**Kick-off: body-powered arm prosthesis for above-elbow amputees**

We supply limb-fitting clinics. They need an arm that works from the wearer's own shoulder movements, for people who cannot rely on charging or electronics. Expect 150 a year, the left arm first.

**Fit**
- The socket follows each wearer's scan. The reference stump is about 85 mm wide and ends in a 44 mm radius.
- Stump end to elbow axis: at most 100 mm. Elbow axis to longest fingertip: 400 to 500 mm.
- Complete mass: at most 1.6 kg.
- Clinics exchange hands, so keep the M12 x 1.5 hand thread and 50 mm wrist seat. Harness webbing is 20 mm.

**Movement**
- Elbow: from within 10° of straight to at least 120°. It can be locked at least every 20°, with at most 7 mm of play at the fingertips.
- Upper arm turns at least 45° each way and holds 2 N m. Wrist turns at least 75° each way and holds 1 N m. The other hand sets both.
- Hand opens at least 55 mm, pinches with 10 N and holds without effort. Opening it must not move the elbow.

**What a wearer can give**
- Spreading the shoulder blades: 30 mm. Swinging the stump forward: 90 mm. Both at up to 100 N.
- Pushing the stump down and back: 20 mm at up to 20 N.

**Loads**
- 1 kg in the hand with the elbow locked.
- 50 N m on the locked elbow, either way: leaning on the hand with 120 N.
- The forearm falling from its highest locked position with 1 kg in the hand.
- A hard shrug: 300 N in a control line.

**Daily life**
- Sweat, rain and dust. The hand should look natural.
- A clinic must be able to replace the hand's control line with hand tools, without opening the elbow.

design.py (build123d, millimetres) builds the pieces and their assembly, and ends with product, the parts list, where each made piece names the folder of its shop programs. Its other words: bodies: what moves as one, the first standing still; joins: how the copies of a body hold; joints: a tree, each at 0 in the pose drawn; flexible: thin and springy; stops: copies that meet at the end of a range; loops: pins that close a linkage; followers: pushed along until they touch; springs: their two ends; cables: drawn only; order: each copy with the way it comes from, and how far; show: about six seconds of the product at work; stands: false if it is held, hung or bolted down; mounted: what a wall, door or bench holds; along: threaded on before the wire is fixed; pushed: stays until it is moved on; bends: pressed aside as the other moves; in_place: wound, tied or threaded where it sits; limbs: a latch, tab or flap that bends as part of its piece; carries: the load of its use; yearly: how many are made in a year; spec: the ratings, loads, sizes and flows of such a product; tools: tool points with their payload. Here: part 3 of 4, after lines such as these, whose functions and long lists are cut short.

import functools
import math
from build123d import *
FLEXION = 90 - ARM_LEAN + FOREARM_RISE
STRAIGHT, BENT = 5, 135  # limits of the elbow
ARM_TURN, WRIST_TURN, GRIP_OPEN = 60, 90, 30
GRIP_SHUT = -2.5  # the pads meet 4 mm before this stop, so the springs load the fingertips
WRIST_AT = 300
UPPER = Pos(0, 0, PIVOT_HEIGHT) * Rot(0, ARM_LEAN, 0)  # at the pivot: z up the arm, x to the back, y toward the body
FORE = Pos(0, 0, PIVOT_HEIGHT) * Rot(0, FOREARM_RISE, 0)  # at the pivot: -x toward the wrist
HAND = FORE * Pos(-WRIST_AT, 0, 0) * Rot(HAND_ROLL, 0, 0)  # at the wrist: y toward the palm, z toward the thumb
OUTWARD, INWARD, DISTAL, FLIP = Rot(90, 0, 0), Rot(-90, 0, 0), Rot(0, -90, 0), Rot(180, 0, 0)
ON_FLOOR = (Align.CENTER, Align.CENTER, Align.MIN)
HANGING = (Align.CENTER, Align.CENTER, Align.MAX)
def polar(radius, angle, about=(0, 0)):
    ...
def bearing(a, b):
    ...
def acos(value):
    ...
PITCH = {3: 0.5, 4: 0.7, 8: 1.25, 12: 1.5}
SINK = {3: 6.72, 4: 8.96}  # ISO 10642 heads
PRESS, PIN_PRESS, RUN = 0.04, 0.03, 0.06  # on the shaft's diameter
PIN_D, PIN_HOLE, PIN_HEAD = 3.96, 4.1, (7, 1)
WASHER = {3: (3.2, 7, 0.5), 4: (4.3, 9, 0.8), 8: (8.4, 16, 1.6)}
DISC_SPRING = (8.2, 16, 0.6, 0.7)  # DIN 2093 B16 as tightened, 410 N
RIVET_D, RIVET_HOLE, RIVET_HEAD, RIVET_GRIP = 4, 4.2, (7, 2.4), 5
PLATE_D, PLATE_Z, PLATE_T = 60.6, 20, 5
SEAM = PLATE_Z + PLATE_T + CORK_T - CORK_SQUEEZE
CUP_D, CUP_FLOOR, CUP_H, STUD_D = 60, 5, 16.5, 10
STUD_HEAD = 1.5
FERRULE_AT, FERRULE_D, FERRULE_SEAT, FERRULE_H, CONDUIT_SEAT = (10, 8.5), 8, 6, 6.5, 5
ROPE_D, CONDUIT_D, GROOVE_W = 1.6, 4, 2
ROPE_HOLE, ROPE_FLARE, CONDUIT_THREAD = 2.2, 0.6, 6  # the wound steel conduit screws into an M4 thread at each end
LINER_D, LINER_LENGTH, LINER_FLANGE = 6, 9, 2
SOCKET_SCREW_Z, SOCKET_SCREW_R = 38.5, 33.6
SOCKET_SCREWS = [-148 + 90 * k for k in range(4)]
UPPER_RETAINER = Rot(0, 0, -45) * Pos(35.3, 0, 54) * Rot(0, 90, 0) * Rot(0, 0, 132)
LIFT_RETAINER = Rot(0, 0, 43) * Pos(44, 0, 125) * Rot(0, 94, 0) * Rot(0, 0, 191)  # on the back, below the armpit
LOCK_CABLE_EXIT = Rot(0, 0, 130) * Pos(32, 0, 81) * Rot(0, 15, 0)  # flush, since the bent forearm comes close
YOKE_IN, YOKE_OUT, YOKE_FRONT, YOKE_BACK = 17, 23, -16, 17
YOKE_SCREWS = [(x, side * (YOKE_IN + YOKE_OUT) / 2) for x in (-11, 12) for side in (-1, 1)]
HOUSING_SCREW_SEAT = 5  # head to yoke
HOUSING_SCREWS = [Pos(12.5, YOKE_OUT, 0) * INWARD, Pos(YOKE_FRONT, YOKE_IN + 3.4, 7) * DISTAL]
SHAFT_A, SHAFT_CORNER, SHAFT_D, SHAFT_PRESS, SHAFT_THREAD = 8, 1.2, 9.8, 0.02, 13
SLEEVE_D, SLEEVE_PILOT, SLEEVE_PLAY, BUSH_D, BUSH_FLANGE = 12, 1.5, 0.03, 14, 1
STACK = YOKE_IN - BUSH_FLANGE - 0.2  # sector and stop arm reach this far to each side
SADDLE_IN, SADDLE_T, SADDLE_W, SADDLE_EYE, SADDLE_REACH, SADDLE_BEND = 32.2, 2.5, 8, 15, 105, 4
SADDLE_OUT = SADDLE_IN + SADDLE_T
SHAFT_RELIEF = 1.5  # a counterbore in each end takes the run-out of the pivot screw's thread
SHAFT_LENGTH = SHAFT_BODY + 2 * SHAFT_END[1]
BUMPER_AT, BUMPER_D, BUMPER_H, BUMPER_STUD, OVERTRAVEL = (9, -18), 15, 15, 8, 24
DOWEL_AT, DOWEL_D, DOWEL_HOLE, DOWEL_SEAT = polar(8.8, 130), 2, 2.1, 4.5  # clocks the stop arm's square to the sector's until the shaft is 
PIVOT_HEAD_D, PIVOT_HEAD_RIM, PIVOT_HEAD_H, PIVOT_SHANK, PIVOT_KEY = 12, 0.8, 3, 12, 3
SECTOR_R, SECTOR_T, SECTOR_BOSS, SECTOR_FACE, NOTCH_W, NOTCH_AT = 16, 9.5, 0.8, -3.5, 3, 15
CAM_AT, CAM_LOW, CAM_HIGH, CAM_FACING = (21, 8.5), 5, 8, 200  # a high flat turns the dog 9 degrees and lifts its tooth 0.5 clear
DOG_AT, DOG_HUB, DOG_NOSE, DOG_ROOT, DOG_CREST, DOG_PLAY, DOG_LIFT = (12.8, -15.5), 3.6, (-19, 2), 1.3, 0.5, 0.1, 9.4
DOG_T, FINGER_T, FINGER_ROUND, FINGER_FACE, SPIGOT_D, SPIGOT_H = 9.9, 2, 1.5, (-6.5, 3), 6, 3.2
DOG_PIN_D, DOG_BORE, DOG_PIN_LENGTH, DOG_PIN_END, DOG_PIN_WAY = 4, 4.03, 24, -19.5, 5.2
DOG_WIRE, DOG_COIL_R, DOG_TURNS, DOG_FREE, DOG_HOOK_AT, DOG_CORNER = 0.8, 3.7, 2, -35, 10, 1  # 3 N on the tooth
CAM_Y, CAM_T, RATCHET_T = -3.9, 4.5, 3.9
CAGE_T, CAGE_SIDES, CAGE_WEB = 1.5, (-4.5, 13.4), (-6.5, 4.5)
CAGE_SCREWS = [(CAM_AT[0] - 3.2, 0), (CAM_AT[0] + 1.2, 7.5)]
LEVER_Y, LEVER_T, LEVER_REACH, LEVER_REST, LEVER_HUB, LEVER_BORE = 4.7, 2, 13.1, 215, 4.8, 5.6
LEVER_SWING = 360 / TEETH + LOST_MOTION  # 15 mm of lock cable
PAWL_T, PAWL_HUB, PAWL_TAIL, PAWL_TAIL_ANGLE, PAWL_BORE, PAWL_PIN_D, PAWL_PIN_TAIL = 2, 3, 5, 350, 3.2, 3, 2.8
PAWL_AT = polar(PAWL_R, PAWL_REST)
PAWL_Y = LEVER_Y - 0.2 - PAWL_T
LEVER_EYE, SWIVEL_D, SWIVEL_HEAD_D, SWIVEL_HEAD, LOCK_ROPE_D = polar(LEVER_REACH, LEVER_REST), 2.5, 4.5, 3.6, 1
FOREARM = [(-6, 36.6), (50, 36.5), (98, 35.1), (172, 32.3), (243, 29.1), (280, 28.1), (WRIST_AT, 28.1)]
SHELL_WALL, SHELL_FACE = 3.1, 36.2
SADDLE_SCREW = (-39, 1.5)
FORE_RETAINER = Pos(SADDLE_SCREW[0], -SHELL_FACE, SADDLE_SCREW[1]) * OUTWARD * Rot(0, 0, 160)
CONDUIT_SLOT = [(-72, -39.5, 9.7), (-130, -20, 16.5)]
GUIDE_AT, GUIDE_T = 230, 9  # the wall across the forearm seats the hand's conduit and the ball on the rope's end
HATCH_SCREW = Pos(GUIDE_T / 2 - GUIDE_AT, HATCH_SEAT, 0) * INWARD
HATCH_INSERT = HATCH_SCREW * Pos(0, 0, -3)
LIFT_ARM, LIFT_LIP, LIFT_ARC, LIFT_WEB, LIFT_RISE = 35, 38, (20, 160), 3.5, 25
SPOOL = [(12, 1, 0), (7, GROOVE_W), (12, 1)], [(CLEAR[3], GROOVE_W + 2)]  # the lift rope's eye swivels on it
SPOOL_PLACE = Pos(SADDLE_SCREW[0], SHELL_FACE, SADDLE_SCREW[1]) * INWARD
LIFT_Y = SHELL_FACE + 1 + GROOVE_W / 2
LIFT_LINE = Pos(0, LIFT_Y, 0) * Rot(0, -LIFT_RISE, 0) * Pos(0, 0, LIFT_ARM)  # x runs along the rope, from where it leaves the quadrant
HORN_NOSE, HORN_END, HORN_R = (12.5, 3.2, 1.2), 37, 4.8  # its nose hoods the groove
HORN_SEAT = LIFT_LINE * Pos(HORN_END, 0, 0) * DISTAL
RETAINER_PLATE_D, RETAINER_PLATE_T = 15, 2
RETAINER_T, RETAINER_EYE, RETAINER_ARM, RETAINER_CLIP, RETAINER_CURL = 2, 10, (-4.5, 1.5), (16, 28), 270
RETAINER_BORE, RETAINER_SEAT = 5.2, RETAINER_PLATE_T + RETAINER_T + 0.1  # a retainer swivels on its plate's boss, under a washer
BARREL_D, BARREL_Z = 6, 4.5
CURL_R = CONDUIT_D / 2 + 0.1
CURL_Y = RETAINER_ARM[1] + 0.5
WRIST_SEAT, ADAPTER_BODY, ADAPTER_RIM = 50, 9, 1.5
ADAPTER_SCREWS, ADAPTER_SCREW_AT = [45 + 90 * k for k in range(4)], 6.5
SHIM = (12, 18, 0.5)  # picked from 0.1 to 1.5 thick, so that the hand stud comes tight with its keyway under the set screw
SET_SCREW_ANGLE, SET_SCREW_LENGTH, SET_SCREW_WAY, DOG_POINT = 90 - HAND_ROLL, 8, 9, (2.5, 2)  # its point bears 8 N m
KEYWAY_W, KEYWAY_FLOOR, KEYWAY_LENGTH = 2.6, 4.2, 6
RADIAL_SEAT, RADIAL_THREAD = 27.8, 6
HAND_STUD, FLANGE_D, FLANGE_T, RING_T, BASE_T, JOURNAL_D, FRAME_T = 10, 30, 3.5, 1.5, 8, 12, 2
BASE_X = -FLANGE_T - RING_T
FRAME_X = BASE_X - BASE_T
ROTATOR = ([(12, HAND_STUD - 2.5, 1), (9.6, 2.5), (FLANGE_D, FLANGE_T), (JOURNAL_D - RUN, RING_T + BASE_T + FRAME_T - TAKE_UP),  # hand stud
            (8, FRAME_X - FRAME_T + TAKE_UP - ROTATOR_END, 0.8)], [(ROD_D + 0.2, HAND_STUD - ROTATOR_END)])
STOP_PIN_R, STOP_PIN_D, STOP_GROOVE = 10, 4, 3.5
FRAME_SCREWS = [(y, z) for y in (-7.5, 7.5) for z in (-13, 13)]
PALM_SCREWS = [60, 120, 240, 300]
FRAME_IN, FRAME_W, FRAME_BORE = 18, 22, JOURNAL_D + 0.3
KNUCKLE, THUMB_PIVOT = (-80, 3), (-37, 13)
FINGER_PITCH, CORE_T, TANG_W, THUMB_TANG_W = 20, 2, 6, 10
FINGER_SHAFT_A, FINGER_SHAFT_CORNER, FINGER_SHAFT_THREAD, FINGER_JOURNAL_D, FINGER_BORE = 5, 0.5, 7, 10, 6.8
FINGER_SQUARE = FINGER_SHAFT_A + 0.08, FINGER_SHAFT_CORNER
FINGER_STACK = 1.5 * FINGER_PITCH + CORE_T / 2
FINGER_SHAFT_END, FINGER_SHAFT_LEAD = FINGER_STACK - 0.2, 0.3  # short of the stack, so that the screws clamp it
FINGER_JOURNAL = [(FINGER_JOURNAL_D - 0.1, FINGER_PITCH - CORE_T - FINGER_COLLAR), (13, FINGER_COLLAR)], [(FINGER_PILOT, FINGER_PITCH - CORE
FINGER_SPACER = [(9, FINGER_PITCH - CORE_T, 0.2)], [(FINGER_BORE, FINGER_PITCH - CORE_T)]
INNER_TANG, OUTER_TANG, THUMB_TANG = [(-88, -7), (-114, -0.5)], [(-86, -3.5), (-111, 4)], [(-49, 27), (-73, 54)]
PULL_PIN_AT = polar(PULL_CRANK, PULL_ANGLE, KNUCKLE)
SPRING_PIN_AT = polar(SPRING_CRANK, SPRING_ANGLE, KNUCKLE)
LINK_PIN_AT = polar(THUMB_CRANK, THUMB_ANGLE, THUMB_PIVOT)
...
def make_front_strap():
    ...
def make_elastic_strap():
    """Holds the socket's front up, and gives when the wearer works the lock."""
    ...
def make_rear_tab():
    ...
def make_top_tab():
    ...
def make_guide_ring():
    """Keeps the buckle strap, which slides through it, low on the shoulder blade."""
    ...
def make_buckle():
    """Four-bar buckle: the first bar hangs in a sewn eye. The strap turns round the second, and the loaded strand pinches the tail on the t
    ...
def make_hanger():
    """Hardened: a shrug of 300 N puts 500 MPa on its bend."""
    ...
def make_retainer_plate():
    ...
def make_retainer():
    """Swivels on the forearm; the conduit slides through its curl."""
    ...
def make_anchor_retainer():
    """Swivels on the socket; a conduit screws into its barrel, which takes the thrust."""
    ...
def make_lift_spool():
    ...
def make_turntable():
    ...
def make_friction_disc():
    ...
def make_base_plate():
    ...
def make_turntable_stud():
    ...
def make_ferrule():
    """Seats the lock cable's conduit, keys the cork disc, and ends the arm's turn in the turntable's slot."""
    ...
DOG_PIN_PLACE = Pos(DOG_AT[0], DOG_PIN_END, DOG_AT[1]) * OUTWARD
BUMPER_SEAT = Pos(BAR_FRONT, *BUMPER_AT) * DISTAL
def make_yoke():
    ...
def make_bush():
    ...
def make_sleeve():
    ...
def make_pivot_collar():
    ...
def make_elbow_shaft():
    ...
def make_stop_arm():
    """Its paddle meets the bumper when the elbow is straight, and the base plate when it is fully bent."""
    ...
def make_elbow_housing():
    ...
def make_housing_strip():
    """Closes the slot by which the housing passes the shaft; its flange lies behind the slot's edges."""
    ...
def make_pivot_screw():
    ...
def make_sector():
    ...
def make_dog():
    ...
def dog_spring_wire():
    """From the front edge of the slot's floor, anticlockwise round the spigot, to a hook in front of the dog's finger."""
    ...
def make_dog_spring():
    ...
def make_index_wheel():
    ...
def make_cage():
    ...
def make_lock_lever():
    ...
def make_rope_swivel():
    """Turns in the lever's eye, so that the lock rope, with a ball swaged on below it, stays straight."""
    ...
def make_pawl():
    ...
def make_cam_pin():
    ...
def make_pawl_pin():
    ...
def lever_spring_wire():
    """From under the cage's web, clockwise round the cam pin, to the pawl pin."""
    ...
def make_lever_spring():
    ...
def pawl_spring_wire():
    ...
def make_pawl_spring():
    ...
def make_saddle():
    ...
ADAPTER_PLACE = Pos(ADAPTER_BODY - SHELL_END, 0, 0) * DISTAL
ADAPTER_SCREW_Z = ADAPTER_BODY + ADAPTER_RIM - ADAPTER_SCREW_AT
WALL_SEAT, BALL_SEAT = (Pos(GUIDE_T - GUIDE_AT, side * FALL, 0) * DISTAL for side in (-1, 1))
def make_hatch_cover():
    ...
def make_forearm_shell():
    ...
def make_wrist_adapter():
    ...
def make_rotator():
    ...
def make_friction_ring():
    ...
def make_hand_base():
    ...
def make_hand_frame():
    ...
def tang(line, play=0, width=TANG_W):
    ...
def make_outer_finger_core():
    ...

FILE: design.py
def make_inner_finger_core():
    """Its two cranks take the pull link and the grip springs."""
    with BuildPart() as core:
        with BuildSketch() as outline:
            heel = KNUCKLE[0] - 6.5, KNUCKLE[1], SPRING_BOSS  # the springs' crank leans clear of their coils
            add(lobed((*PULL_PIN_AT, 4), (*KNUCKLE, 5.6), heel, (*INNER_TANG[0], TANG_W / 2)))
            add(lobed(heel, (*SPRING_PIN_AT, SPRING_BOSS)))
            add(tang(INNER_TANG))
            fillet([outline.vertices().sort_by_distance((KNUCKLE[0] + dx, KNUCKLE[1] + dy, 0))[0] for dx, dy in ((-10, -6), (0, 5.6))], 1.2)
            with Locations(KNUCKLE):
                add(square_hole(*FINGER_SQUARE), mode=Mode.SUBTRACT)
            with Locations(PULL_PIN_AT, SPRING_PIN_AT):
                Circle(PIN_HOLE / 2, mode=Mode.SUBTRACT)
        extrude(amount=CORE_T)
    return core.part


def make_thumb_core():
    with BuildPart() as core:
        with BuildSketch() as outline:
            add(lobed((*THUMB_PIVOT, 7), (*THUMB_TANG[0], THUMB_TANG_W / 2), (*LINK_PIN_AT, 4.5)))
            add(tang(THUMB_TANG, width=THUMB_TANG_W))
            fillet(outline.vertices().sort_by_distance((LINK_PIN_AT[0] - 4, LINK_PIN_AT[1] + 2, 0))[0], THUMB_FILLET)
        extrude(amount=THUMB_T)
        with Locations(THUMB_PIVOT):
            Hole(HUB_HOLE / 2)
        with Locations(LINK_PIN_AT):
            Hole(LINK_PIN_SEAT / 2)
    return core.part


def make_finger_shaft():
    with BuildPart() as shaft:
        Box(FINGER_SHAFT_A, FINGER_SHAFT_A, 2 * FINGER_SHAFT_END)
        fillet(shaft.edges().filter_by(Axis.Z), FINGER_SHAFT_CORNER)
        chamfer(shaft.faces().filter_by(Plane.XY).edges(), FINGER_SHAFT_LEAD)
        with Locations(Pos(0, 0, FINGER_SHAFT_END), FLIP * Pos(0, 0, FINGER_SHAFT_END)):
            add(tapped(3, FINGER_SHAFT_THREAD), mode=Mode.SUBTRACT)
    return shaft.part


def make_finger_journal():
    with BuildPart() as journal:
        revolve(section(*FINGER_JOURNAL), Axis.Z)
        extrude(square_hole(*FINGER_SQUARE), FINGER_JOURNAL[1][0][1], mode=Mode.SUBTRACT)
    return journal.part


def make_finger_spacer():
    with BuildPart() as spacer:
        revolve(section(*FINGER_SPACER), Axis.Z)
    return spacer.part


def make_thumb_hub():
    with BuildPart() as hub:
        revolve(section(*THUMB_HUB), Axis.Z)
    return hub.part


def make_thumb_axle():
    with BuildPart() as axle:
        revolve(section(*THUMB_AXLE), Axis.Z)
    return axle.part


def make_pull_pin():
    with BuildPart() as pin:
        revolve(section(*PULL_PIN), Axis.Z)
    return pin.part


def make_spring_pin():
    with BuildPart() as pin:
        revolve(section(*SPRING_PIN), Axis.Z)
    return pin.part


def make_link_pin():
    with BuildPart() as pin:
        revolve(section(*LINK_PIN), Axis.Z)
    return pin.part


def make_thumb_link():
    with BuildPart() as link:
        extrude(lobed((0, 0, LINK_W / 2), (THUMB_LINK, 0, LINK_W / 2)), LINK_T, dir=(0, 0, 1))
        with Locations((0, 0), (THUMB_LINK, 0)):
            Hole(PIN_HOLE / 2)
    return link.part


def make_pull_link():
    with BuildPart() as link:
        extrude(lobed((0, 0, LINK_W / 2), (PULL_LINK, 0, LINK_W / 2 - 0.5)), LINK_T, dir=(0, 0, 1))
        Hole(PIN_HOLE / 2)
        with Locations((PULL_LINK, 0)):
            Hole(ROD_PIN_HOLE / 2)
    return link.part


def make_pull_rod():
    with BuildPart() as rod:
        revolve(section(*PULL_ROD), Axis.Z)
        with Locations((0, 0, ROD_LENGTH + FORK_LENGTH)):
            Box(FORK_SLOT, 2 * FORK_D, FORK_DEPTH, align=HANGING, mode=Mode.SUBTRACT)
        with Locations(Pos(0, 0, ROD_LENGTH + FORK_X - ROD_PIN_X) * DISTAL):
            Hole((ROD_PIN_D - PIN_PRESS) / 2)
    return rod.part


def make_cable_nipple():
    """Is screwed on the pull rod with a tommy bar; its head turns in the clevis, so the wrist doesn't twist the rope. With 500 N it sees 40 MPa."""
    with BuildPart() as nipple:
        revolve(section(*NIPPLE), Axis.Z)
        with Locations(FLIP):
            add(tapped(4, NIPPLE_THREAD), mode=Mode.SUBTRACT)
        with Locations(Pos(0, 0, TOMMY_AT) * INWARD):
            Hole(TOMMY_D / 2)
    return nipple.part


def clevis_side():
    """A leg of the clevis, from where its bend starts, without its hole."""
    return lobed((CLEVIS_T + CLEVIS_BEND, CLEVIS_W / 2, 0), (CLEVIS_T + CLEVIS_BEND, -CLEVIS_W / 2, 0), (CLEVIS_REACH, 0, 4.5))


def make_clevis():
    with BuildPart() as clevis:
        web = Plane((0, 0, 0), x_dir=(0, 0, 1), z_dir=(0, 1, 0))
        extrude(web * channel(CLEVIS_IN, CLEVIS_T + CLEVIS_BEND + 0.01, CLEVIS_T, CLEVIS_BEND), CLEVIS_W / 2, both=True)
        for z in (CLEVIS_IN / 2, -CLEVIS_IN / 2 - CLEVIS_T):
            extrude(Pos(0, 0, z) * clevis_side(), CLEVIS_T, dir=(0, 0, 1))
        with Locations((CLEVIS_REACH, 0)):
            Hole(PIN_HOLE / 2)
        with Locations(DISTAL):
            Hole(CLEVIS_HOLE / 2)
    return clevis.part


def make_sheave():
    with BuildPart() as sheave:
        revolve(section(*SHEAVE), Axis.Z)
    return sheave.part


def make_sheave_pin():
    with BuildPart() as pin:
        revolve(section(*SHEAVE_PIN), Axis.Z)
    return pin.part


def make_grip_spring():
    """One hook goes round the spring pin, the other round a groove in the thumb's hub."""
    mean = (GRIP_OUTER - GRIP_WIRE) / 2
    with BuildPart() as spring:
        with Locations((0, 0, GRIP_LENGTH / 2)):
            Cylinder(GRIP_OUTER / 2, GRIP_LENGTH - 2 * GRIP_OUTER + 2.5 * GRIP_WIRE)
            Cylinder(GRIP_OUTER / 2 - GRIP_WIRE, GRIP_LENGTH, mode=Mode.SUBTRACT)
        with Locations(*[Pos(0, 0, z) * OUTWARD for z in (GRIP_OUTER / 2, GRIP_LENGTH - GRIP_OUTER / 2)]):
            Torus(mean, GRIP_WIRE / 2 - 0.01)
    return spring.part


def finger_cover(name, line, z):
    with BuildPart() as cover:
        add(digit_body(name, STALL_WALL + GLOVE_PLAY))
        split(bisect_by=Plane.YZ.offset(COVER_ROOT), keep=Keep.BOTTOM)
        with BuildSketch(Plane.XY.offset(z)):
            add(tang(line, 0.25))
            with Locations((COVER_ROOT, 0)):
                Rectangle(10, 40)
        extrude(amount=CORE_T / 2 + 0.14, both=True, mode=Mode.SUBTRACT)
    return cover.part


def make_index_cover():
    return finger_cover("index", OUTER_TANG, 1.5 * FINGER_PITCH)


def make_middle_cover():
    return finger_cover("middle", INNER_TANG, FINGER_PITCH / 2)


def make_ring_cover():
    return finger_cover("ring", INNER_TANG, -FINGER_PITCH / 2)


def make_little_cover():
    return finger_cover("little", OUTER_TANG, -1.5 * FINGER_PITCH)


def make_thumb_cover():
    with BuildPart() as cover:
        add(digit_body("thumb", STALL_WALL + GLOVE_PLAY))
        split(bisect_by=Plane.XZ.offset(-THUMB_ROOT - 3), keep=Keep.BOTTOM)
        extrude(Pos(0, 0, THUMB_Z + THUMB_T / 2) * tang(THUMB_TANG, 0.25, THUMB_TANG_W), THUMB_T / 2 + 0.14, both=True, mode=Mode.SUBTRACT)
    return cover.part


BASE_PLACE = Pos(BASE_X, 0, 0) * DISTAL


@functools.cache
def inner_hand():
    """The shell between frame and glove, before it is parted into back and palm."""
    with BuildPart() as room:
        add(hand_body(GLOVE_WALL + GLOVE_PLAY + PALM_WALL))
        split(bisect_by=Plane.YZ.offset(FRAME_X), keep=Keep.BOTTOM)
    with BuildPart() as shell:
        add(hand_body(GLOVE_WALL + GLOVE_PLAY))
        split(bisect_by=Plane.YZ.offset(PALM_SHELL[0]), keep=Keep.BOTTOM)
        with Locations((PALM_SHELL[1], PALM_HOOD, 0)):
            Box(40, 60, 120, align=(Align.MAX, Align.MAX, Align.CENTER), mode=Mode.SUBTRACT)
        add(room.part, mode=Mode.SUBTRACT)
        with Locations(DISTAL):
            Cylinder(WRIST_SEAT / 2 + 0.02, -FRAME_X, align=ON_FLOOR, mode=Mode.SUBTRACT)
        with Locations(*[BASE_PLACE * radial(a, RADIAL_SEAT, BASE_T / 2) for a in PALM_SCREWS]):
            add(sunk(3, 5), mode=Mode.SUBTRACT)
    return shell.part


def make_back_shell():
    with BuildPart() as back:
        add(inner_hand())
        split(bisect_by=Plane.XZ)
    return back.part


def make_palm_shell():
    with BuildPart() as palm:
        add(inner_hand())
        split(bisect_by=Plane.XZ, keep=Keep.BOTTOM)
        with Locations((THUMB_PIVOT[0] + 8, THUMB_PIVOT[1], LINK_Z - 2)):
            Box(32, 30, 10, align=(Align.MAX, Align.MIN, Align.MIN), mode=Mode.SUBTRACT)
        with Locations((THUMB_PIVOT[0], THUMB_PIVOT[1], THUMB_Z + THUMB_T / 2)):
            Box(42, 30, THUMB_T + 1, align=(Align.MAX, Align.MIN, Align.CENTER), mode=Mode.SUBTRACT)
    return palm.part


def stall(name):
    """A digit's outside, with its pad."""
    with BuildPart() as digit:
        add(digit_body(name))
        if name == "thumb":
            with Locations((COVER_ROOT, PINCH_Y + PAD_GAP / 2, 0)):
                Box(60, 10, 80, align=(Align.MAX, Align.MAX, Align.CENTER), mode=Mode.SUBTRACT)
        elif name in ("index", "middle"):
            split(bisect_by=Plane.XZ.offset(PAD_GAP / 2 - PINCH_Y))
    return digit.part


@functools.cache
def glove_body(inside=False):
    with BuildPart() as body:
        add(hand_body(GLOVE_WALL * inside))
        for name in DIGITS:
            add(digit_body(name, STALL_WALL) if inside else stall(name))
        if not inside:
            with BuildSketch():
                with Locations(*[(x, FOREARM[-1][1]) for x in WRIST_FOLDS]):
                    Ellipse(*FOLD_SECTION)
            revolve(axis=Axis.X)
    return body.part


def make_glove():
    with BuildPart() as glove:
        add(glove_body())
        add(glove_body(True), mode=Mode.SUBTRACT)
    return glove.part


# ---------------------------------------------------------------- standard parts
def key_socket(across, top, depth):
    return Solid.extrude(Pos(0, 0, top) * Face(Wire.make_polygon([polar(across / math.sqrt(3), 60 * k) for k in range(6)])), (0, 0, -depth))


def make_button_screw(d, length):
    head, height, key = {3: (5.7, 1.65, 2), 4: (7.6, 2.2, 2.5)}[d]
    with BuildPart() as screw:
        with BuildSketch(Plane.XZ):
            with BuildLine():
                Polyline((0.4 * d, height), (0, height), (0, -length), (d / 2, -length), (d / 2, 0), (head / 2, 0), (head / 2, 0.15 * height))
                RadiusArc((0.4 * d, height), (head / 2, 0.15 * height), head / 2)
            make_face()
        revolve(axis=Axis.Z)
        add(key_socket(key, height, 0.6 * height), mode=Mode.SUBTRACT)
    return screw.part


def make_countersunk_screw(d, length):
    with BuildPart() as screw:
        Cone(d / 2, SINK[d] / 2, (SINK[d] - d) / 2, align=HANGING)
        Cylinder(d / 2, length, align=HANGING)
        add(key_socket({3: 2, 4: 2.5}[d], 0, 0.37 * d), mode=Mode.SUBTRACT)
    return screw.part

def make_set_screw():
    """M4, with a dog point."""
    with BuildPart() as screw:
        Cylinder(2, SET_SCREW_LENGTH - DOG_POINT[1], align=HANGING)
        Cylinder(DOG_POINT[0] / 2, SET_SCREW_LENGTH, align=HANGING)
        add(key_socket(2, 0, 2.5), mode=Mode.SUBTRACT)
    return screw.part


def make_lock_nut(d):
    across, body, height = {3: (5.5, 2.4, 4), 8: (13, 6.8, 9.2)}[d]
    with BuildPart() as nut:
        add(key_socket(across, body, body))
        Cylinder(0.47 * across, height, align=ON_FLOOR)
        Hole(d / 2)
    return nut.part


def make_hub_nut():
    across, height = HUB_NUT
    with BuildPart() as nut:
        add(key_socket(across, height, height))
        Hole(HUB_D / 2)
    return nut.part


def make_ring(bore, outside, thickness):
    with BuildPart() as ring:
        Cylinder(outside / 2, thickness, align=ON_FLOOR)
        Hole(bore / 2)
    return ring.part


def make_insert():
    with BuildPart() as insert:
        Cylinder(2, 4, align=HANGING)
        Hole(1.5)
    return insert.part


def make_disc_spring():
    bore, outside, thickness, height = DISC_SPRING
    with BuildPart() as spring:
        with BuildSketch(Plane.XZ):
            Polygon((outside / 2, 0), (outside / 2, thickness), (bore / 2, height), (bore / 2, height - thickness), align=None)
        revolve(axis=Axis.Z)
    return spring.part


def make_clip(groove, outside, thickness):
    with BuildPart() as clip:
        add(make_ring(groove, outside, thickness))
        Box(5, 0.85 * groove, 2, align=(Align.MIN, Align.CENTER, Align.CENTER), mode=Mode.SUBTRACT)
    return clip.part


def make_dowel(d, length):
    with BuildPart() as dowel:
        revolve(section([(d, length)], []), Axis.Z)
    return dowel.part


def make_rivet():
    head, height = RIVET_HEAD
    with BuildPart() as rivet:
        Cylinder(RIVET_D / 2, RIVET_GRIP, align=HANGING)
        with Locations(Location(), Pos(0, 0, -RIVET_GRIP) * FLIP):
            Cone(head / 2, 1.5, height, align=ON_FLOOR)
    return rivet.part


def make_bumper():
    with BuildPart() as bumper:
        Cylinder(BUMPER_D / 2, BUMPER_H, align=ON_FLOOR)
        Cylinder(2, BUMPER_STUD, align=HANGING)
    return bumper.part


def across(x, y, z):
    """On the upper arm, with z pointing to the outer side."""
    return UPPER * Pos(x, y, z) * OUTWARD


def on_cam(y):
    return across(CAM_AT[0], y, CAM_AT[1])


def on_pawl(y):
    return on_cam(y) * Pos(*PAWL_AT)


def in_hand(at, z, angle=0):
    return HAND * Pos(*at, z) * Rot(0, 0, angle)


SIDES = [OUTWARD, INWARD]
NUT_Z = SEAM + CUP_FLOOR
NUT_PLACES = [UPPER * Pos(0, 0, NUT_Z), HAND * Pos(FRAME_X - FRAME_T, 0, 0) * DISTAL]
RETAINERS = [UPPER * UPPER_RETAINER, FORE * FORE_RETAINER, UPPER * LIFT_RETAINER]
ANCHORS = [place * Pos(0, 0, RETAINER_PLATE_T) for place in RETAINERS[::2]]
LINERS = [seat * Pos(0, 0, -LINER_FLANGE) for seat in (UPPER * HORN_SEAT, FORE * WALL_SEAT)]
DOG_SPRING_PLACE = across(DOG_AT[0], CAM_Y + FINGER_T + DOG_WIRE / 2 + 0.1, DOG_AT[1])
SWIVEL_PLACE = on_cam(LEVER_Y + LEVER_T + SWIVEL_HEAD) * Pos(*LEVER_EYE)
LEVER_SPRING_PLACE = on_cam(LEVER_Y + LEVER_T + 0.6)
PAWL_SPRING_PLACE = on_pawl(LEVER_Y + LEVER_T + 0.4)
ROTATOR_PLACE = HAND * Pos(HAND_STUD, 0, 0) * DISTAL
CLEVIS_PLACE = FORE * Pos(HAND_STUD + ROD_SPARE + NIPPLE_BODY - WRIST_AT, 0, 0)
SHEAVE_PLACE = CLEVIS_PLACE * Pos(CLEVIS_REACH, 0, 0)
SET_SCREW_PLACE = FORE * ADAPTER_PLACE * radial(SET_SCREW_ANGLE, KEYWAY_FLOOR + SET_SCREW_LENGTH, ADAPTER_SCREW_Z)
SADDLE_SIDES = [FORE * Pos(SADDLE_SCREW[0], 0, SADDLE_SCREW[1]) * side for side in SIDES]
RETAINER_SCREW_SEAT = RETAINER_SEAT + WASHER[3][2]
SADDLE_SCREW_SEATS = SHELL_FACE + RETAINER_SCREW_SEAT, SHELL_FACE + SPOOL[1][0][1]

if __name__ == "__main__":
    m3x8, m3x10, m4x10 = (make_countersunk_screw(*size) for size in ((3, 8), (3, 10), (4, 10)))
    short_screw, long_screw, small_washer, insert = make_button_screw(3, 6), make_button_screw(3, 8), make_ring(*WASHER[3]), make_insert()
    clip, rivet, hanger, anchor, retainer_plate, liner = make_clip(3.2, 7, 0.6), make_rivet(), make_hanger(), make_anchor_retainer(), make_retainer_plate(), make_eye_liner()
    bush, sleeve, strip, collar, pivot_screw = make_bush(), make_sleeve(), make_housing_strip(), make_pivot_collar(), make_pivot_screw()
    outer_core, inner_core, journal, grip_spring = make_outer_finger_core(), make_inner_finger_core(), make_finger_journal(), make_grip_spring()
    assembly = Compound(children=[
        UPPER * make_socket(),  # Socket-1
        UPPER * Pos(0, 0, SEAM) * make_turntable(),  # Turntable-1
        *[UPPER * radial(a, SOCKET_SCREW_R, SOCKET_SCREW_Z) * m4x10 for a in SOCKET_SCREWS],  # Socket screw
        UPPER * UPPER_RETAINER * insert,  # Insert-1
        *[place * retainer_plate for place in RETAINERS],  # Retainer plate
        *[place * anchor for place in ANCHORS],  # Anchor retainer
        RETAINERS[1] * Pos(0, 0, RETAINER_PLATE_T) * make_retainer(),  # Retainer-1
        *[place * Pos(0, 0, RETAINER_SEAT) * small_washer for place in RETAINERS],  # Retainer washer
        *[place * Pos(0, 0, RETAINER_SCREW_SEAT) * long_screw for place in RETAINERS[::2]],  # Retainer screw
        *[place * liner for place in LINERS],  # Eye liner
        TOP_TAB_PLACE * make_top_tab(),  # Top tab-1
        REAR_TAB_PLACE * make_rear_tab(),  # Rear tab-1
        ELASTIC_PLACE * make_elastic_strap(),  # Elastic strap-1
        *[place * Pos(0, 0, TAB_T) * make_ring(*WASHER[4]) for place in RIVETS],  # Rivet washer
        *[place * Pos(0, 0, TAB_T + WASHER[4][2]) * rivet for place in RIVETS],  # Rivet
        REAR_EYE * make_guide_ring(),  # Guide ring-1
        LOOP_PLACE * make_armpit_loop(),  # Armpit loop-1
        BUCKLE_STRAP_PLACE * make_buckle_strap(),  # Buckle strap-1
        CONTROL_PLACE * make_control_strap(),  # Control strap-1
        SHOULDER_PLACE * make_shoulder_strap(),  # Shoulder strap-1
        FRONT_PLACE * make_front_strap(),  # Front strap-1
        LOCK_STRAP_PLACE * make_lock_strap(),  # Lock strap-1
        KEEPER_PLACE * make_lift_keeper(),  # Lift keeper-1
        LIFT_STRAP_PLACE * make_lift_strap(),  # Lift strap-1
        *[place * Pos(0, 0, -BUCKLE_T / 2) * make_buckle() for place in BUCKLES],  # Buckle
        *[place * Rot(0, HANGER_TILT, 0) * Pos(0, 0, -BUCKLE_T / 2) * hanger for place in HANGERS],  # Hanger
        UPPER * Pos(0, 0, PLATE_Z + PLATE_T) * make_friction_disc(),  # Friction disc-1
        UPPER * Pos(0, 0, PLATE_Z) * make_base_plate(),  # Base plate-1
        UPPER * Pos(0, 0, PLATE_Z - STUD_HEAD) * make_turntable_stud(),  # Turntable stud-1
        UPPER * Pos(*FERRULE_AT, PLATE_Z) * make_ferrule(),  # Ferrule-1
        *[place * make_ring(*WASHER[8]) for place in NUT_PLACES],  # Thrust washer
        *[place * Pos(0, 0, WASHER[8][2]) * make_disc_spring() for place in NUT_PLACES],  # Disc spring
        *[place * Pos(0, 0, WASHER[8][2] + DISC_SPRING[3]) * make_lock_nut(8) for place in NUT_PLACES],  # Friction nut
        UPPER * make_yoke(),  # Yoke-1
        *[UPPER * Pos(x, y, PLATE_Z + PLATE_T) * m3x10 for x, y in YOKE_SCREWS],  # Yoke screw
        *[UPPER * side * Pos(0, 0, YOKE_IN - BUSH_FLANGE) * bush for side in SIDES],  # Bush
        UPPER * BUMPER_SEAT * make_bumper(),  # Bumper-1
        across(0, CAM_Y, 0) * make_dog(),  # Dog-1
        UPPER * DOG_PIN_PLACE * FLIP * make_dowel(DOG_PIN_D, DOG_PIN_LENGTH),  # Dog pin-1
        DOG_SPRING_PLACE * make_dog_spring(),  # Dog spring-1
        UPPER * Pos(CAM_AT[0], 0, CAM_AT[1]) * make_cage(),  # Cage-1
        *[UPPER * Pos(x, y, PLATE_Z - CAGE_T) * FLIP * short_screw for x, y in CAGE_SCREWS],  # Cage screw
        on_cam(CAGE_SIDES[1] + CAGE_T + 1) * make_cam_pin(),  # Cam pin-1
        on_cam(CAGE_SIDES[0] + 0.5) * make_ring(4.3, 9, 0.5),  # Wave washer-1
        on_cam(CAGE_SIDES[0] - CAGE_T - 0.05) * Rot(0, 0, 90) * clip,  # Clip-1
        on_cam(CAM_Y + CAM_T) * make_index_wheel(),  # Index wheel-1
        on_cam(LEVER_Y + LEVER_T) * make_lock_lever(),  # Lock lever-1
        SWIVEL_PLACE * make_rope_swivel(),  # Rope swivel-1
        on_cam(LEVER_Y - 0.15) * Pos(*LEVER_EYE) * Rot(0, 0, LEVER_REST) * make_clip(1.9, 4.5, 0.5),  # Swivel clip-1
        on_pawl(PAWL_Y - 0.9) * FLIP * make_pawl_pin(),  # Pawl pin-1
        on_pawl(PAWL_Y + PAWL_T) * make_pawl(),  # Pawl-1
        LEVER_SPRING_PLACE * make_lever_spring(),  # Lever spring-1
        PAWL_SPRING_PLACE * make_pawl_spring(),  # Pawl spring-1
        UPPER * make_elbow_housing(),  # Elbow housing-1
        UPPER * OUTWARD * Pos(0, 0, YOKE_OUT) * strip,  # Housing strip-1
        UPPER * Rot(0, 0, 180) * OUTWARD * Pos(0, 0, YOKE_OUT) * strip,  # Housing strip-2
        *[UPPER * place * Pos(0, 0, HOUSING_SCREW_SEAT) * m3x10 for place in HOUSING_SCREWS],  # Housing screw
        FORE * OUTWARD * make_elbow_shaft(),  # Elbow shaft-1
        *[FORE * side * Pos(0, 0, STACK - SLEEVE_PILOT) * sleeve for side in SIDES],  # Sleeve
        FORE * Pos(0, SECTOR_FACE, 0) * OUTWARD * make_sector(),  # Sector-1
        FORE * Pos(0, STACK, 0) * OUTWARD * make_stop_arm(),  # Stop arm-1
        FORE * Pos(0, SECTOR_FACE + DOWEL_SEAT, 0) * OUTWARD * Pos(*DOWEL_AT) * make_dowel(DOWEL_D, 10),  # Sector dowel-1
        FORE * make_saddle(),  # Saddle-1
        FORE * make_forearm_shell(),  # Forearm shell-1
        *[FORE * side * Pos(0, 0, SADDLE_OUT) * collar for side in SIDES],  # Pivot collar
        *[FORE * side * Pos(0, 0, SHELL_FACE) * pivot_screw for side in SIDES],  # Pivot screw
        FORE * SPOOL_PLACE * make_lift_spool(),  # Lift spool-1
        *[side * Pos(0, 0, seat) * make_button_screw(3, 14) for side, seat in zip(SADDLE_SIDES, SADDLE_SCREW_SEATS)],  # Saddle screw
        *[side * Pos(0, 0, SADDLE_IN) * FLIP * make_lock_nut(3) for side in SADDLE_SIDES],  # Saddle nut
        FORE * ADAPTER_PLACE * make_wrist_adapter(),  # Wrist adapter-1
        *[FORE * ADAPTER_PLACE * radial(a, RADIAL_SEAT, ADAPTER_SCREW_Z) * m3x8 for a in ADAPTER_SCREWS],  # Adapter screw
        ROTATOR_PLACE * make_rotator(),  # Rotator-1
        HAND * Pos(SHIM[2], 0, 0) * DISTAL * make_ring(*SHIM),  # Shim-1
        SET_SCREW_PLACE * make_set_screw(),  # Set screw-1
        FORE * HATCH_INSERT * insert,  # Insert-2
        UPPER * LIFT_RETAINER * insert,  # Insert-3
        FORE * make_hatch_cover(),  # Hatch cover-1
        FORE * HATCH_SCREW * m3x8,  # Hatch screw-1
        HAND * Pos(0, STOP_PIN_R, 0) * DISTAL * make_dowel(STOP_PIN_D, 8),  # Stop pin-1
        HAND * Pos(-FLANGE_T, 0, 0) * DISTAL * make_friction_ring(),  # Friction ring-1
        HAND * BASE_PLACE * make_hand_base(),  # Hand base-1
        HAND * make_hand_frame(),  # Hand frame-1
        *[HAND * Pos(FRAME_X - FRAME_T, y, z) * DISTAL * long_screw for y, z in FRAME_SCREWS],  # Frame screw
        in_hand(KNUCKLE, 0) * make_finger_shaft(),  # Finger shaft-1
        *[HAND * Pos(0, 0, side * 1.5 * FINGER_PITCH - CORE_T / 2) * outer_core for side in (1, -1)],  # Outer finger core
        *[HAND * Pos(0, 0, side * FINGER_PITCH / 2 - CORE_T / 2) * inner_core for side in (1, -1)],  # Inner finger core
        *[in_hand(KNUCKLE, 0) * end * Pos(0, 0, CORE_FACE) * journal for end in (Location(), FLIP)],  # Finger journal
        in_hand(KNUCKLE, CORE_T - CORE_FACE) * make_finger_spacer(),  # Finger spacer-1
        *[in_hand(KNUCKLE, 0) * end * Pos(0, 0, FINGER_STACK) * small_washer for end in (Location(), FLIP)],  # Finger washer
        *[in_hand(KNUCKLE, 0) * end * Pos(0, 0, FINGER_STACK + WASHER[3][2]) * short_screw for end in (Location(), FLIP)],  # Finger screw
        in_hand(PULL_PIN_AT, LINK_Z + LINK_T + 1.1) * FLIP * make_pull_pin(),  # Pull pin-1
        in_hand(SPRING_PIN_AT, CORE_FACE + 1) * FLIP * make_spring_pin(),  # Spring pin-1
        in_hand(THUMB_PIVOT, FRAME_IN + FRAME_T + 1) * FLIP * make_thumb_axle(),  # Thumb axle-1
        in_hand(PULL_PIN_AT, -CORE_FACE - 0.65, 90) * clip,  # Clip-2
        in_hand(SPRING_PIN_AT, -CORE_FACE - 0.65, -90) * clip,  # Clip-3
        in_hand(THUMB_PIVOT, -FRAME_IN - FRAME_T - 0.65, -90) * clip,  # Clip-4
        in_hand(THUMB_PIVOT, -HUB_END) * make_thumb_hub(),  # Thumb hub-1
        HAND * Pos(0, 0, THUMB_Z) * make_thumb_core(),  # Thumb core-1
        in_hand(THUMB_PIVOT, THUMB_Z - HUB_NUT[1]) * make_hub_nut(),  # Hub nut-1
        in_hand(LINK_PIN_AT, LINK_Z - 1.1) * make_link_pin(),  # Link pin-1
        in_hand(PULL_PIN_AT, LINK_Z, bearing(PULL_PIN_AT, LINK_PIN_AT)) * make_thumb_link(),  # Thumb link-1
        in_hand(PULL_PIN_AT, -LINK_T / 2, bearing(PULL_PIN_AT, (ROD_PIN_X, 0))) * make_pull_link(),  # Pull link-1
        HAND * Pos(FORK_X + ROD_LENGTH, 0, 0) * DISTAL * make_pull_rod(),  # Pull rod-1
        in_hand((ROD_PIN_X, 0), -FORK_D / 2) * make_dowel(ROD_PIN_D, 8),  # Rod pin-1
        ROTATOR_PLACE * FLIP * Pos(0, 0, ROD_SPARE) * make_cable_nipple(),  # Cable nipple-1
        CLEVIS_PLACE * make_clevis(),  # Clevis-1
        SHEAVE_PLACE * Pos(0, 0, -SHEAVE_W / 2) * make_sheave(),  # Sheave-1
        SHEAVE_PLACE * Pos(0, 0, CLEVIS_IN / 2 + CLEVIS_T + PIN_HEAD[1]) * FLIP * make_sheave_pin(),  # Sheave pin-1
        SHEAVE_PLACE * Pos(0, 0, -CLEVIS_IN / 2 - CLEVIS_T - 0.65) * clip,  # Clip-5
        *[in_hand(GRIP_ENDS[0], side * GRIP_Z, GRIP_WAY) * Rot(0, 90, 90) * grip_spring for side in (1, -1)],  # Grip spring
        HAND * make_index_cover(),  # Index cover-1
        HAND * make_middle_cover(),  # Middle cover-1
        HAND * make_ring_cover(),  # Ring cover-1
        HAND * make_little_cover(),  # Little cover-1
        HAND * make_thumb_cover(),  # Thumb cover-1
        HAND * make_back_shell(),  # Back shell-1
        HAND * make_palm_shell(),  # Palm shell-1
        *[HAND * BASE_PLACE * radial(a, RADIAL_SEAT, BASE_T / 2) * m3x8 for a in PALM_SCREWS],  # Shell screw
        HAND * make_glove(),  # Glove-1
    ])


# ---------------------------------------------------------------- product
def point(place, *at):
    return [round(v, 3) for v in (place * Pos(*at)).position]


def way(place, *along):
    return [round(v, 5) for v in (place * Pos(*Vector(along).normalized())).position - place.position]


def moved(place, along, travel):
    return [travel * v for v in way(place, *along)]


def copies(name, count):
    return [f"{name}-{k + 1}" for k in range(count)]


def one_each(*names):
    return [f"{name}-1" for name in names]


def made(material, finish, *names, **more):
    return {name: {"folder": name.lower().replace(" ", "_"), "material": material, "finish": finish, **more} for name in names}


def thread(d, start, end, male=False):
    return {"male": male, "d": d, "pitch": PITCH[d], "from": [0, 0, start], "to": [0, 0, end]}


def hinge(name, on, moves, place, axis, low, high, **more):
    return {"name": name, "type": "hinge", "on": on, "moves": moves, "at": point(place, 0, 0, 0), "axis": way(place, *axis), "range": [round(low, 2), round(high, 2)], **more}


def swivel(body, on, place, axis, **more):
    """A hinge that turns all round."""
    return {"name": body, "type": "hinge", "on": on, "moves": body, "at": point(place, 0, 0, 0), "axis": way(place, *axis), **more}


def put(names, place, along, travel):
    return {"put": [names] if isinstance(names, str) else names, "from": way(place, *along), "travel": travel}


def drive(name, places, travel=20):
    """Screws go in one by one, each along its own axis."""
    return [put(copy, place, (0, 0, 1), travel) for copy, place in zip(name, places)]


def group(name, first, *steps):
    return {"group": name, "steps": [{"put": [first]}, *steps]}


def route(body, place, *knots):
    return [[body, point(place, *knot[:3]), way(place, *knot[3:])] for knot in knots]


def pose(seconds, elbow, arm, wrist, grip=0, lock=0):
    return {"move": {"elbow": elbow, "upper-arm rotation": arm, "wrist rotation": wrist, "grip": grip, "finger stalls": grip, "thumb stall": thumb_turn(grip), "lock lever": lock,
                     "rope swivel": lock, "pulley block": wrist}, "seconds": seconds}


def pull(*angles):
    """One pull and release of the lock cable."""
    return [pose(0.3, *angles, lock=swing) for swing in (LEVER_SWING, 0)]


def wire_ends(place, wire):
    """The two tips of a bent wire."""
    path = wire_path(*wire[1:])
    return point(place, *path @ 0), point(place, *path @ 1)


X, Y, Z, BACK_X, BACK_Y, BACK_Z = (1, 0, 0), (0, 1, 0), (0, 0, 1), (-1, 0, 0), (0, -1, 0), (0, 0, -1)
STAINLESS, TURNED, KNIFE_STEEL, ALUMINIUM = "stainless steel 304", "stainless steel 303", "stainless steel 420", "aluminium 6061-T6"
SPRING_STEEL, HARD_ALUMINIUM = "stainless spring steel 301", "aluminium 7075-T6"
FLESH, BRIGHT = "#c8a890 paint", "stainless steel"
LEVER_TIPS, PAWL_TIPS = wire_ends(LEVER_SPRING_PLACE, lever_spring_wire()), wire_ends(PAWL_SPRING_PLACE, pawl_spring_wire())
DOG_TIPS = wire_ends(DOG_SPRING_PLACE, dog_spring_wire())
CURL_AT = CURL_Y, RETAINER_PLATE_T + RETAINER_T + CURL_R
SLOT_WAY = Vector(CONDUIT_SLOT[1]) - Vector(CONDUIT_SLOT[0])
IN_BARREL, OUT_OF_BARREL = (RETAINER_CLIP[0] + CONDUIT_THREAD, 0, BARREL_Z), (RETAINER_CLIP[1], 0, BARREL_Z)
IN_LINER, OUT_OF_LINER = (0, 0, CONDUIT_THREAD, *Z), (0, 0, LINER_FLANGE + LINER_LENGTH, *Z)
# 132 mm lie between the retainers, and the bow inside the forearm pays out 32 more; the worst pose asks for 153, with bends of 25 mm radius.
CONDUIT = [*route("hand anchor", ANCHORS[0], (*IN_BARREL, *BACK_X), (RETAINER_CLIP[0], 0, BARREL_Z, *BACK_X), (0, 1, BARREL_Z + 2.2, -1, 0.1, 0.2)),
           *route("forearm", FORE, (-5, -48, 6, -1, -0.1, -0.35), (-39, -45, 3, -1, 0.2, 0.05)),
           *route("forearm retainer", RETAINERS[1], (RETAINER_CLIP[0], *CURL_AT, *X), (RETAINER_CLIP[1], *CURL_AT, *X)),
           *route("forearm", FORE, *[(*(Vector(CONDUIT_SLOT[0]) + SLOT_WAY * share), *SLOT_WAY) for share in (0.4, 0.7)], (-170, 15, -15, *BACK_X)),
           *route("forearm", LINERS[1], (0, 0, 0, *Z), IN_LINER)]
HAND_ROPE = [CONDUIT[-1], *route("forearm", LINERS[1], OUT_OF_LINER),
             *route("pulley block", SHEAVE_PLACE, *[(*polar(FALL, a), 0, *polar(1, a - 90), 0) for a in range(270, 89, -45)]),
             *route("forearm", FORE * BALL_SEAT, (0, 0, GUIDE_T, *BACK_Z), (0, 0, CONDUIT_SEAT + 1, *BACK_Z))]
LOCK_CONDUIT = [*route("elbow", UPPER, (*FERRULE_AT, PLATE_Z + PLATE_T + FERRULE_H - CONDUIT_SEAT, *Z), (*FERRULE_AT, PLATE_Z + PLATE_T + FERRULE_H, *Z), (-4, 2, 52, -1, 0, 0.6)),
                *route("socket", UPPER * LOCK_CABLE_EXIT, (0, 0, -9, *Z), (0, 0, 0, *Z))]
ON_QUADRANT = bearing((0, 0), SADDLE_SCREW) - acos(LIFT_ARM / math.hypot(*SADDLE_SCREW))
SPOOL_ROPE = FORE * Pos(0, LIFT_Y, 0) * Rot(0, 90 - ON_QUADRANT, 0) * Pos(0, 0, LIFT_ARM)
LIFT_ROPE = [*route("forearm", SPOOL_ROPE, (SPOOL[0][1][0] / 2 + ROPE_D / 2 - math.sqrt(math.hypot(*SADDLE_SCREW) ** 2 - LIFT_ARM**2), 0, 0, *X), (0, 0, 0, *X)),
             *route("elbow", UPPER * LIFT_LINE, (0, 0, 0, *X), (HORN_END + LINER_FLANGE - CONDUIT_THREAD, 0, 0, *X))]
LIFT_CONDUIT = [*route("elbow", LINERS[0], (0, 0, CONDUIT_THREAD, *BACK_Z), (0, 0, 0, *BACK_Z)), *route("elbow", UPPER, (35, 44, 64, 0.25, 0.5, 0.85)),
                *route("socket", UPPER, (28, 55, 89, -0.65, 0.05, 0.75), (20, 50, 108, 0, -0.45, 0.9), (30.5, 39.5, 126, 0.75, -0.4, 0.5)),
                *route("lift anchor", ANCHORS[1], (RETAINER_CLIP[0], 0, BARREL_Z, *X), (*IN_BARREL, *X))]

product = {
    "name": "Body-powered above-elbow arm prosthesis",
    "yearly": 150,
    "pieces": {
        **made("PA12", FLESH, "Socket", "Elbow housing", "Housing strip"),
        **made("PA12", "#c4b6a4 paint", "Forearm shell", "Hatch cover"),
        **made("PA12", "white plastic", "Back shell", "Palm shell", "Index cover", "Middle cover", "Ring cover", "Little cover", "Thumb cover"),
        **made("silicone", "#9a7862 rubber", "Glove"),
        **made("fabric", "#eceef2 fabric", "Armpit loop", "Buckle strap", "Control strap", "Shoulder strap", "Front strap", "Lock strap", "Lift keeper", "Lift strap"),
        **made("fabric", "#8a766c fabric", "Elastic strap"),
        **made("leather", "#e0d5a8 leather", "Rear tab"),
        **made("fabric", "#3a2c28 fabric", "Top tab"),
        **made("cork", "#4a3528 cork", "Friction disc"),
        **made("acetal (POM)", "white plastic", "Friction ring", "Finger journal", "Sheave"),
        **made("phosphor bronze", "bronze", "Bush", "Cam pin", "Rope swivel", "Thumb link", "Pull link"),
        **made("phosphor bronze", "bronze", "Thumb hub", threads=[{**thread(HUB_D, *HUB_THREAD, male=True), "pitch": HUB_PITCH}]),
        **made(ALUMINIUM, "aluminium", "Base plate", "Hand base", "Finger spacer"),
        **made(HARD_ALUMINIUM, "aluminium", "Turntable", "Yoke"),
        **made(ALUMINIUM, "aluminium", "Wrist adapter", threads=[thread(12, 0, ADAPTER_BODY + ADAPTER_RIM)]),
        **made(STAINLESS, BRIGHT, "Guide ring", "Retainer", "Cage", "Lock lever", "Hand frame", "Finger shaft"),
        **made(KNIFE_STEEL, BRIGHT, "Elbow shaft", threads=[thread(4, end * (SHAFT_LENGTH / 2 - SHAFT_RELIEF), end * (SHAFT_LENGTH / 2 - SHAFT_THREAD)) for end in (1, -1)]),
        **made(TURNED, BRIGHT, "Retainer plate", "Lift spool", "Turntable stud", "Ferrule", "Sleeve", "Pivot collar", "Pawl pin", "Thumb axle", "Pull pin", "Spring pin", "Link pin",
               "Sheave pin", "Eye liner"),
        **made(TURNED, BRIGHT, "Pivot screw", threads=[thread(4, -1.5, -PIVOT_SHANK, male=True)]),
        **made(TURNED, BRIGHT, "Rotator", threads=[thread(12, 0, ROTATOR[0][0][1], male=True)]),
        **made("phosphor bronze", "bronze", "Pull rod", threads=[thread(4, 0, ROD_THREAD + 1, male=True)]),
        **made("phosphor bronze", "bronze", "Cable nipple", threads=[thread(4, 0, NIPPLE_THREAD)]),
        **made(KNIFE_STEEL, BRIGHT, "Sector", "Stop arm", "Dog", "Index wheel", "Pawl", "Saddle", "Outer finger core", "Inner finger core", "Thumb core", "Clevis", "Hanger",
               "Anchor retainer"),
        **made(SPRING_STEEL, BRIGHT, "Dog spring", "Lever spring", "Pawl spring", "Buckle"),
        **made("spring steel", "zinc steel", "Grip spring"),
        # Every screw without a lock nut, the hub nut and the cable nipple are fitted with medium thread-locker.
        **{name: {"bought": size, "finish": BRIGHT} for name, size in {
            "Socket screw": "ISO10642 M4x10", "Yoke screw": "ISO10642 M3x10", "Housing screw": "ISO10642 M3x10", "Cage screw": "ISO7380 M3x6",
            "Adapter screw": "ISO10642 M3x8", "Shell screw": "ISO10642 M3x8", "Hatch screw": "ISO10642 M3x8", "Retainer screw": "ISO7380 M3x8", "Frame screw": "ISO7380 M3x8",
            "Saddle screw": "ISO7380 M3x14", "Finger screw": "ISO7380 M3x6", "Friction nut": "ISO7040 M8",
            "Retainer washer": "ISO7089 M3", "Sector dowel": "ISO2338 2x10", "Swivel clip": "DIN6799 1.9", "Thrust washer": "ISO7089 M8", "Finger washer": "ISO7089 M3", "Rivet washer": "ISO7089 M4",
            "Saddle nut": "ISO10511 M3", "Clip": "DIN6799 3.2", "Stop pin": "ISO2338 4x8", "Rod pin": "ISO2338 3x8", "Rivet": "RIVET 4x5"}.items()},
        "Set screw": {"bought": "set screw ISO 4028 M4 x 8, dog point", "finish": BRIGHT, "material": STAINLESS, "grams": 0.5,
                      "threads": [thread(4, 0, DOG_POINT[1] - SET_SCREW_LENGTH, male=True)]},

        "Dog pin": {"bought": "hardened dowel ISO 8734 4 x 24, stainless C1, 50 HRC", "finish": BRIGHT, "material": KNIFE_STEEL, "grams": 2.3},
        "Hub nut": {"bought": "hexagon panel nut M8 x 0.75, 11 across flats, 2.5 high", "finish": BRIGHT, "material": STAINLESS, "grams": 1.1,
                    "threads": [{**thread(HUB_D, 0, HUB_NUT[1]), "pitch": HUB_PITCH}]},
        "Shim": {"bought": "shim ring DIN 988 12 x 18 x 0.5", "finish": BRIGHT, "material": STAINLESS, "grams": 0.6},
        "Insert": {"bought": "INSERT M3x4", "finish": "brass"},
        "Disc spring": {"bought": "disc spring DIN 2093 B16, 16 x 8.2 x 0.6", "finish": BRIGHT, "material": SPRING_STEEL, "grams": 0.7, "flexible": True},
        "Wave washer": {"bought": "wave spring 4.3 x 9 x 0.2, 15 N at 0.5 high", "finish": BRIGHT, "material": SPRING_STEEL, "grams": 0.1, "flexible": True},
        "Bumper": {"bought": "polyurethane buffer 15 x 15 with M4 x 8 stud, 90 Shore A", "finish": "black rubber", "material": "rubber", "grams": 6,
                   "threads": [thread(4, 0, -BUMPER_STUD, male=True)]},
    },
    "bodies": {
        "socket": ["Socket-1", "Turntable-1"],
        "elbow": [*one_each("Base plate", "Friction disc", "Turntable stud", "Ferrule", "Thrust washer", "Disc spring", "Friction nut", "Yoke", "Bumper", "Dog pin",
                            "Dog spring", "Cage", "Cam pin", "Wave washer", "Clip", "Lever spring", "Elbow housing", "Eye liner"), *copies("Yoke screw", 4),
                  *(copy for name in ("Bush", "Cage screw", "Housing strip", "Housing screw") for copy in copies(name, 2))],
        "hand anchor": ["Anchor retainer-1"],
        "lift anchor": ["Anchor retainer-2"],
        "forearm retainer": ["Retainer-1"],
        "dog": ["Dog-1"],
        "lock lever": one_each("Lock lever", "Pawl pin", "Pawl spring"),
        "rope swivel": one_each("Rope swivel", "Swivel clip"),
        "pawl": ["Pawl-1"],
        "index wheel": ["Index wheel-1"],
        "forearm": [*one_each("Forearm shell", "Elbow shaft", "Sector", "Stop arm", "Sector dowel", "Saddle", "Lift spool", "Hatch cover", "Hatch screw",
                              "Wrist adapter", "Shim", "Set screw", "Rotator", "Stop pin", "Friction ring"),
                    *(f"{name}-2" for name in ("Insert", "Eye liner", "Retainer plate", "Retainer washer", "Thrust washer", "Disc spring", "Friction nut")),
                    *(copy for name in ("Sleeve", "Pivot collar", "Pivot screw", "Saddle screw", "Saddle nut") for copy in copies(name, 2)), *copies("Adapter screw", 4)],
        "hand": [*one_each("Hand frame", "Hand base", "Thumb axle", "Back shell", "Palm shell", "Glove"), "Clip-4", *copies("Grip spring", 2), *copies("Frame screw", 4), *copies("Shell screw", 4)],
        "fingers": [*one_each("Finger shaft", "Finger spacer", "Pull pin", "Spring pin", "Index cover", "Middle cover", "Ring cover", "Little cover"), "Clip-2", "Clip-3",
                    *(copy for name in ("Outer finger core", "Inner finger core", "Finger journal", "Finger washer", "Finger screw") for copy in copies(name, 2))],
        "thumb": one_each("Thumb core", "Thumb hub", "Hub nut", "Link pin", "Thumb cover"),
        "thumb link": ["Thumb link-1"],
        "pull link": ["Pull link-1"],
        "pull rod": one_each("Pull rod", "Rod pin", "Cable nipple"),
        "pulley block": [*one_each("Clevis", "Sheave pin"), "Clip-5"],
        "sheave": ["Sheave-1"],
    },
    "joins": [
        ["Insert-1", "Socket-1", "press"], ["Insert-2", "Forearm shell-1", "press"], ["Insert-3", "Socket-1", "press"],
        *([a, b, "press"] for a, b in [("Turntable stud-1", "Base plate-1"), ("Ferrule-1", "Base plate-1"), ("Bush-1", "Yoke-1"), ("Bush-2", "Yoke-1"),
                                       ("Dog pin-1", "Yoke-1"), ("Elbow shaft-1", "Saddle-1"), ("Elbow shaft-1", "Sector-1"), ("Elbow shaft-1", "Stop arm-1"),
                                       ("Pawl pin-1", "Lock lever-1"), ("Stop pin-1", "Rotator-1"), ("Rod pin-1", "Pull rod-1"), ("Link pin-1", "Thumb core-1")]),
        *([a, b, "glue"] for a, b in [("Index cover-1", "Outer finger core-1"), ("Middle cover-1", "Inner finger core-1"), ("Ring cover-1", "Inner finger core-2"),
                                      ("Little cover-1", "Outer finger core-2"), ("Thumb cover-1", "Thumb core-1")]),
        ["Eye liner-1", "Elbow housing-1", "glue"], ["Eye liner-2", "Forearm shell-1", "glue"], ["Sector dowel-1", "Stop arm-1", "glue"],
        *([rivet, "Socket-1", "stake"] for rivet in copies("Rivet", len(RIVETS))),
        *([*one_each(a, b), "sew"] for a, b in [("Buckle strap", "Armpit loop"), ("Shoulder strap", "Buckle strap"), ("Front strap", "Shoulder strap"), ("Lift keeper", "Shoulder strap"),
                                                ("Elastic strap", "Front strap")]),
    ],
    "joints": [
        hinge("upper-arm rotation", "socket", "elbow", UPPER * Pos(0, 0, SEAM), Z, -ARM_TURN, ARM_TURN, holds_by=["Friction disc-1", "Turntable-1"]),
        # The lift rope carries the forearm while the lock is off.
        hinge("elbow", "elbow", "forearm", UPPER, Y, STRAIGHT - FLEXION, BENT - FLEXION, holds_by=["Dog-1", "Sector-1"], after={"lock lever": LEVER_SWING}),
        hinge("wrist rotation", "forearm", "hand", HAND, X, -WRIST_TURN, WRIST_TURN, holds_by=["Friction ring-1", "Hand base-1"]),
        hinge("grip", "hand", "fingers", in_hand(KNUCKLE, 0), Z, GRIP_SHUT, GRIP_OPEN),
        hinge("thumb", "hand", "thumb", in_hand(THUMB_PIVOT, 0), BACK_Z, THUMB_SHUT, THUMB_OPEN),
        hinge("thumb link", "fingers", "thumb link", in_hand(PULL_PIN_AT, LINK_Z), Z, -45, 5),
        hinge("pull link", "fingers", "pull link", in_hand(PULL_PIN_AT, 0), Z, -45, 5),
        {"name": "pull rod", "type": "slide", "on": "hand", "moves": "pull rod", "at": point(HAND, 0, 0, 0), "axis": way(HAND, *X), "range": [round(-ROD_SPARE, 2), round(ROD_TRAVEL, 2)]},
        swivel("pulley block", "pull rod", CLEVIS_PLACE, BACK_X, slack=True), swivel("sheave", "pulley block", SHEAVE_PLACE, Z),
        swivel("hand anchor", "socket", ANCHORS[0], Z, slack=True), swivel("lift anchor", "socket", ANCHORS[1], Z, slack=True),
        swivel("forearm retainer", "forearm", RETAINERS[1] * Pos(0, 0, RETAINER_PLATE_T), Z, slack=True),
        hinge("lock lever", "elbow", "lock lever", on_cam(LEVER_Y), BACK_Z, 0, LEVER_SWING),
        swivel("rope swivel", "lock lever", SWIVEL_PLACE, Z),
        hinge("dog", "elbow", "dog", across(DOG_AT[0], CAM_Y, DOG_AT[1]), Z, 0, DOG_LIFT + 1),
        hinge("pawl", "lock lever", "pawl", on_pawl(PAWL_Y), Z, -5, 25),
        swivel("index wheel", "elbow", on_cam(CAM_Y), BACK_Z, holds_by=["Wave washer-1", "Index wheel-1"]),
    ],
    "stops": [
        *({"joint": "upper-arm rotation", "at": end * ARM_TURN, "between": ["Ferrule-1", "Turntable-1"]} for end in (-1, 1)),
        {"joint": "elbow", "at": STRAIGHT - FLEXION, "between": ["Stop arm-1", "Bumper-1"]},
        {"joint": "elbow", "at": BENT - FLEXION, "between": ["Stop arm-1", "Base plate-1"]},
        *({"joint": "wrist rotation", "at": end * WRIST_TURN, "between": ["Hand base-1", "Stop pin-1"]} for end in (-1, 1)),
        {"joint": "pull rod", "at": round(-ROD_SPARE, 2), "between": ["Cable nipple-1", "Rotator-1"]},
        {"joint": "pull rod", "at": round(ROD_TRAVEL, 2), "between": ["Pull rod-1", "Rotator-1"]},
        {"joint": "lock lever", "at": 0, "between": ["Pawl pin-1", "Cage-1"]},
        {"joint": "lock lever", "at": LEVER_SWING, "between": ["Lock lever-1", "Cage-1"]},
    ],
    "loops": [
        {"between": ["thumb link", "thumb"], "at": point(HAND, *LINK_PIN_AT, LINK_Z + LINK_T / 2), "axis": way(HAND, *Z)},
        {"between": ["pull link", "pull rod"], "at": point(HAND, ROD_PIN_X, 0, 0), "axis": way(HAND, *Z)},
    ],
    "limbs": [
        {"name": "finger stalls", "of": "Glove-1", "box": [[-160, -30, -60], [KNUCKLE[0], PINCH_Y, 60]], "at": point(HAND, *KNUCKLE, 0), "axis": way(HAND, *Z), "range": [0, GRIP_OPEN]},
        {"name": "thumb stall", "of": "Glove-1", "box": [[-160, THUMB_ROOT + 1, -20], [-20, 80, 50]], "at": point(HAND, *THUMB_PIVOT, 0), "axis": way(HAND, *BACK_Z),
         "range": [0, THUMB_OPEN]},
    ],
    "followers": [
        {"joint": "pawl", "between": ["Pawl-1", "Index wheel-1"], "toward": -1},
        {"joint": "index wheel", "between": ["Index wheel-1", "Pawl-1"], "pushed": True},
        {"joint": "dog", "between": ["Dog-1", "Index wheel-1", "Sector-1"], "toward": -1},  # between two notches its tooth rides on the rim
    ],
    "bends": [*(["finger stalls", f"{name} cover-1"] for name in ("Index", "Middle", "Ring", "Little")), ["thumb stall", "Thumb cover-1"]],
    "springs": [
        *({"copy": copy, "from": ["fingers", point(HAND, *GRIP_ENDS[0], side * GRIP_Z)], "to": ["hand", point(HAND, *GRIP_ENDS[1], side * GRIP_Z)]}
          for copy, side in zip(copies("Grip spring", 2), (1, -1))),
        {"copy": "Dog spring-1", "from": ["elbow", DOG_TIPS[0]], "to": ["dog", DOG_TIPS[1]]},
        {"copy": "Lever spring-1", "from": ["elbow", LEVER_TIPS[0]], "to": ["lock lever", LEVER_TIPS[1]]},
        {"copy": "Pawl spring-1", "from": ["pawl", PAWL_TIPS[0]], "to": ["lock lever", PAWL_TIPS[1]]},
    ],
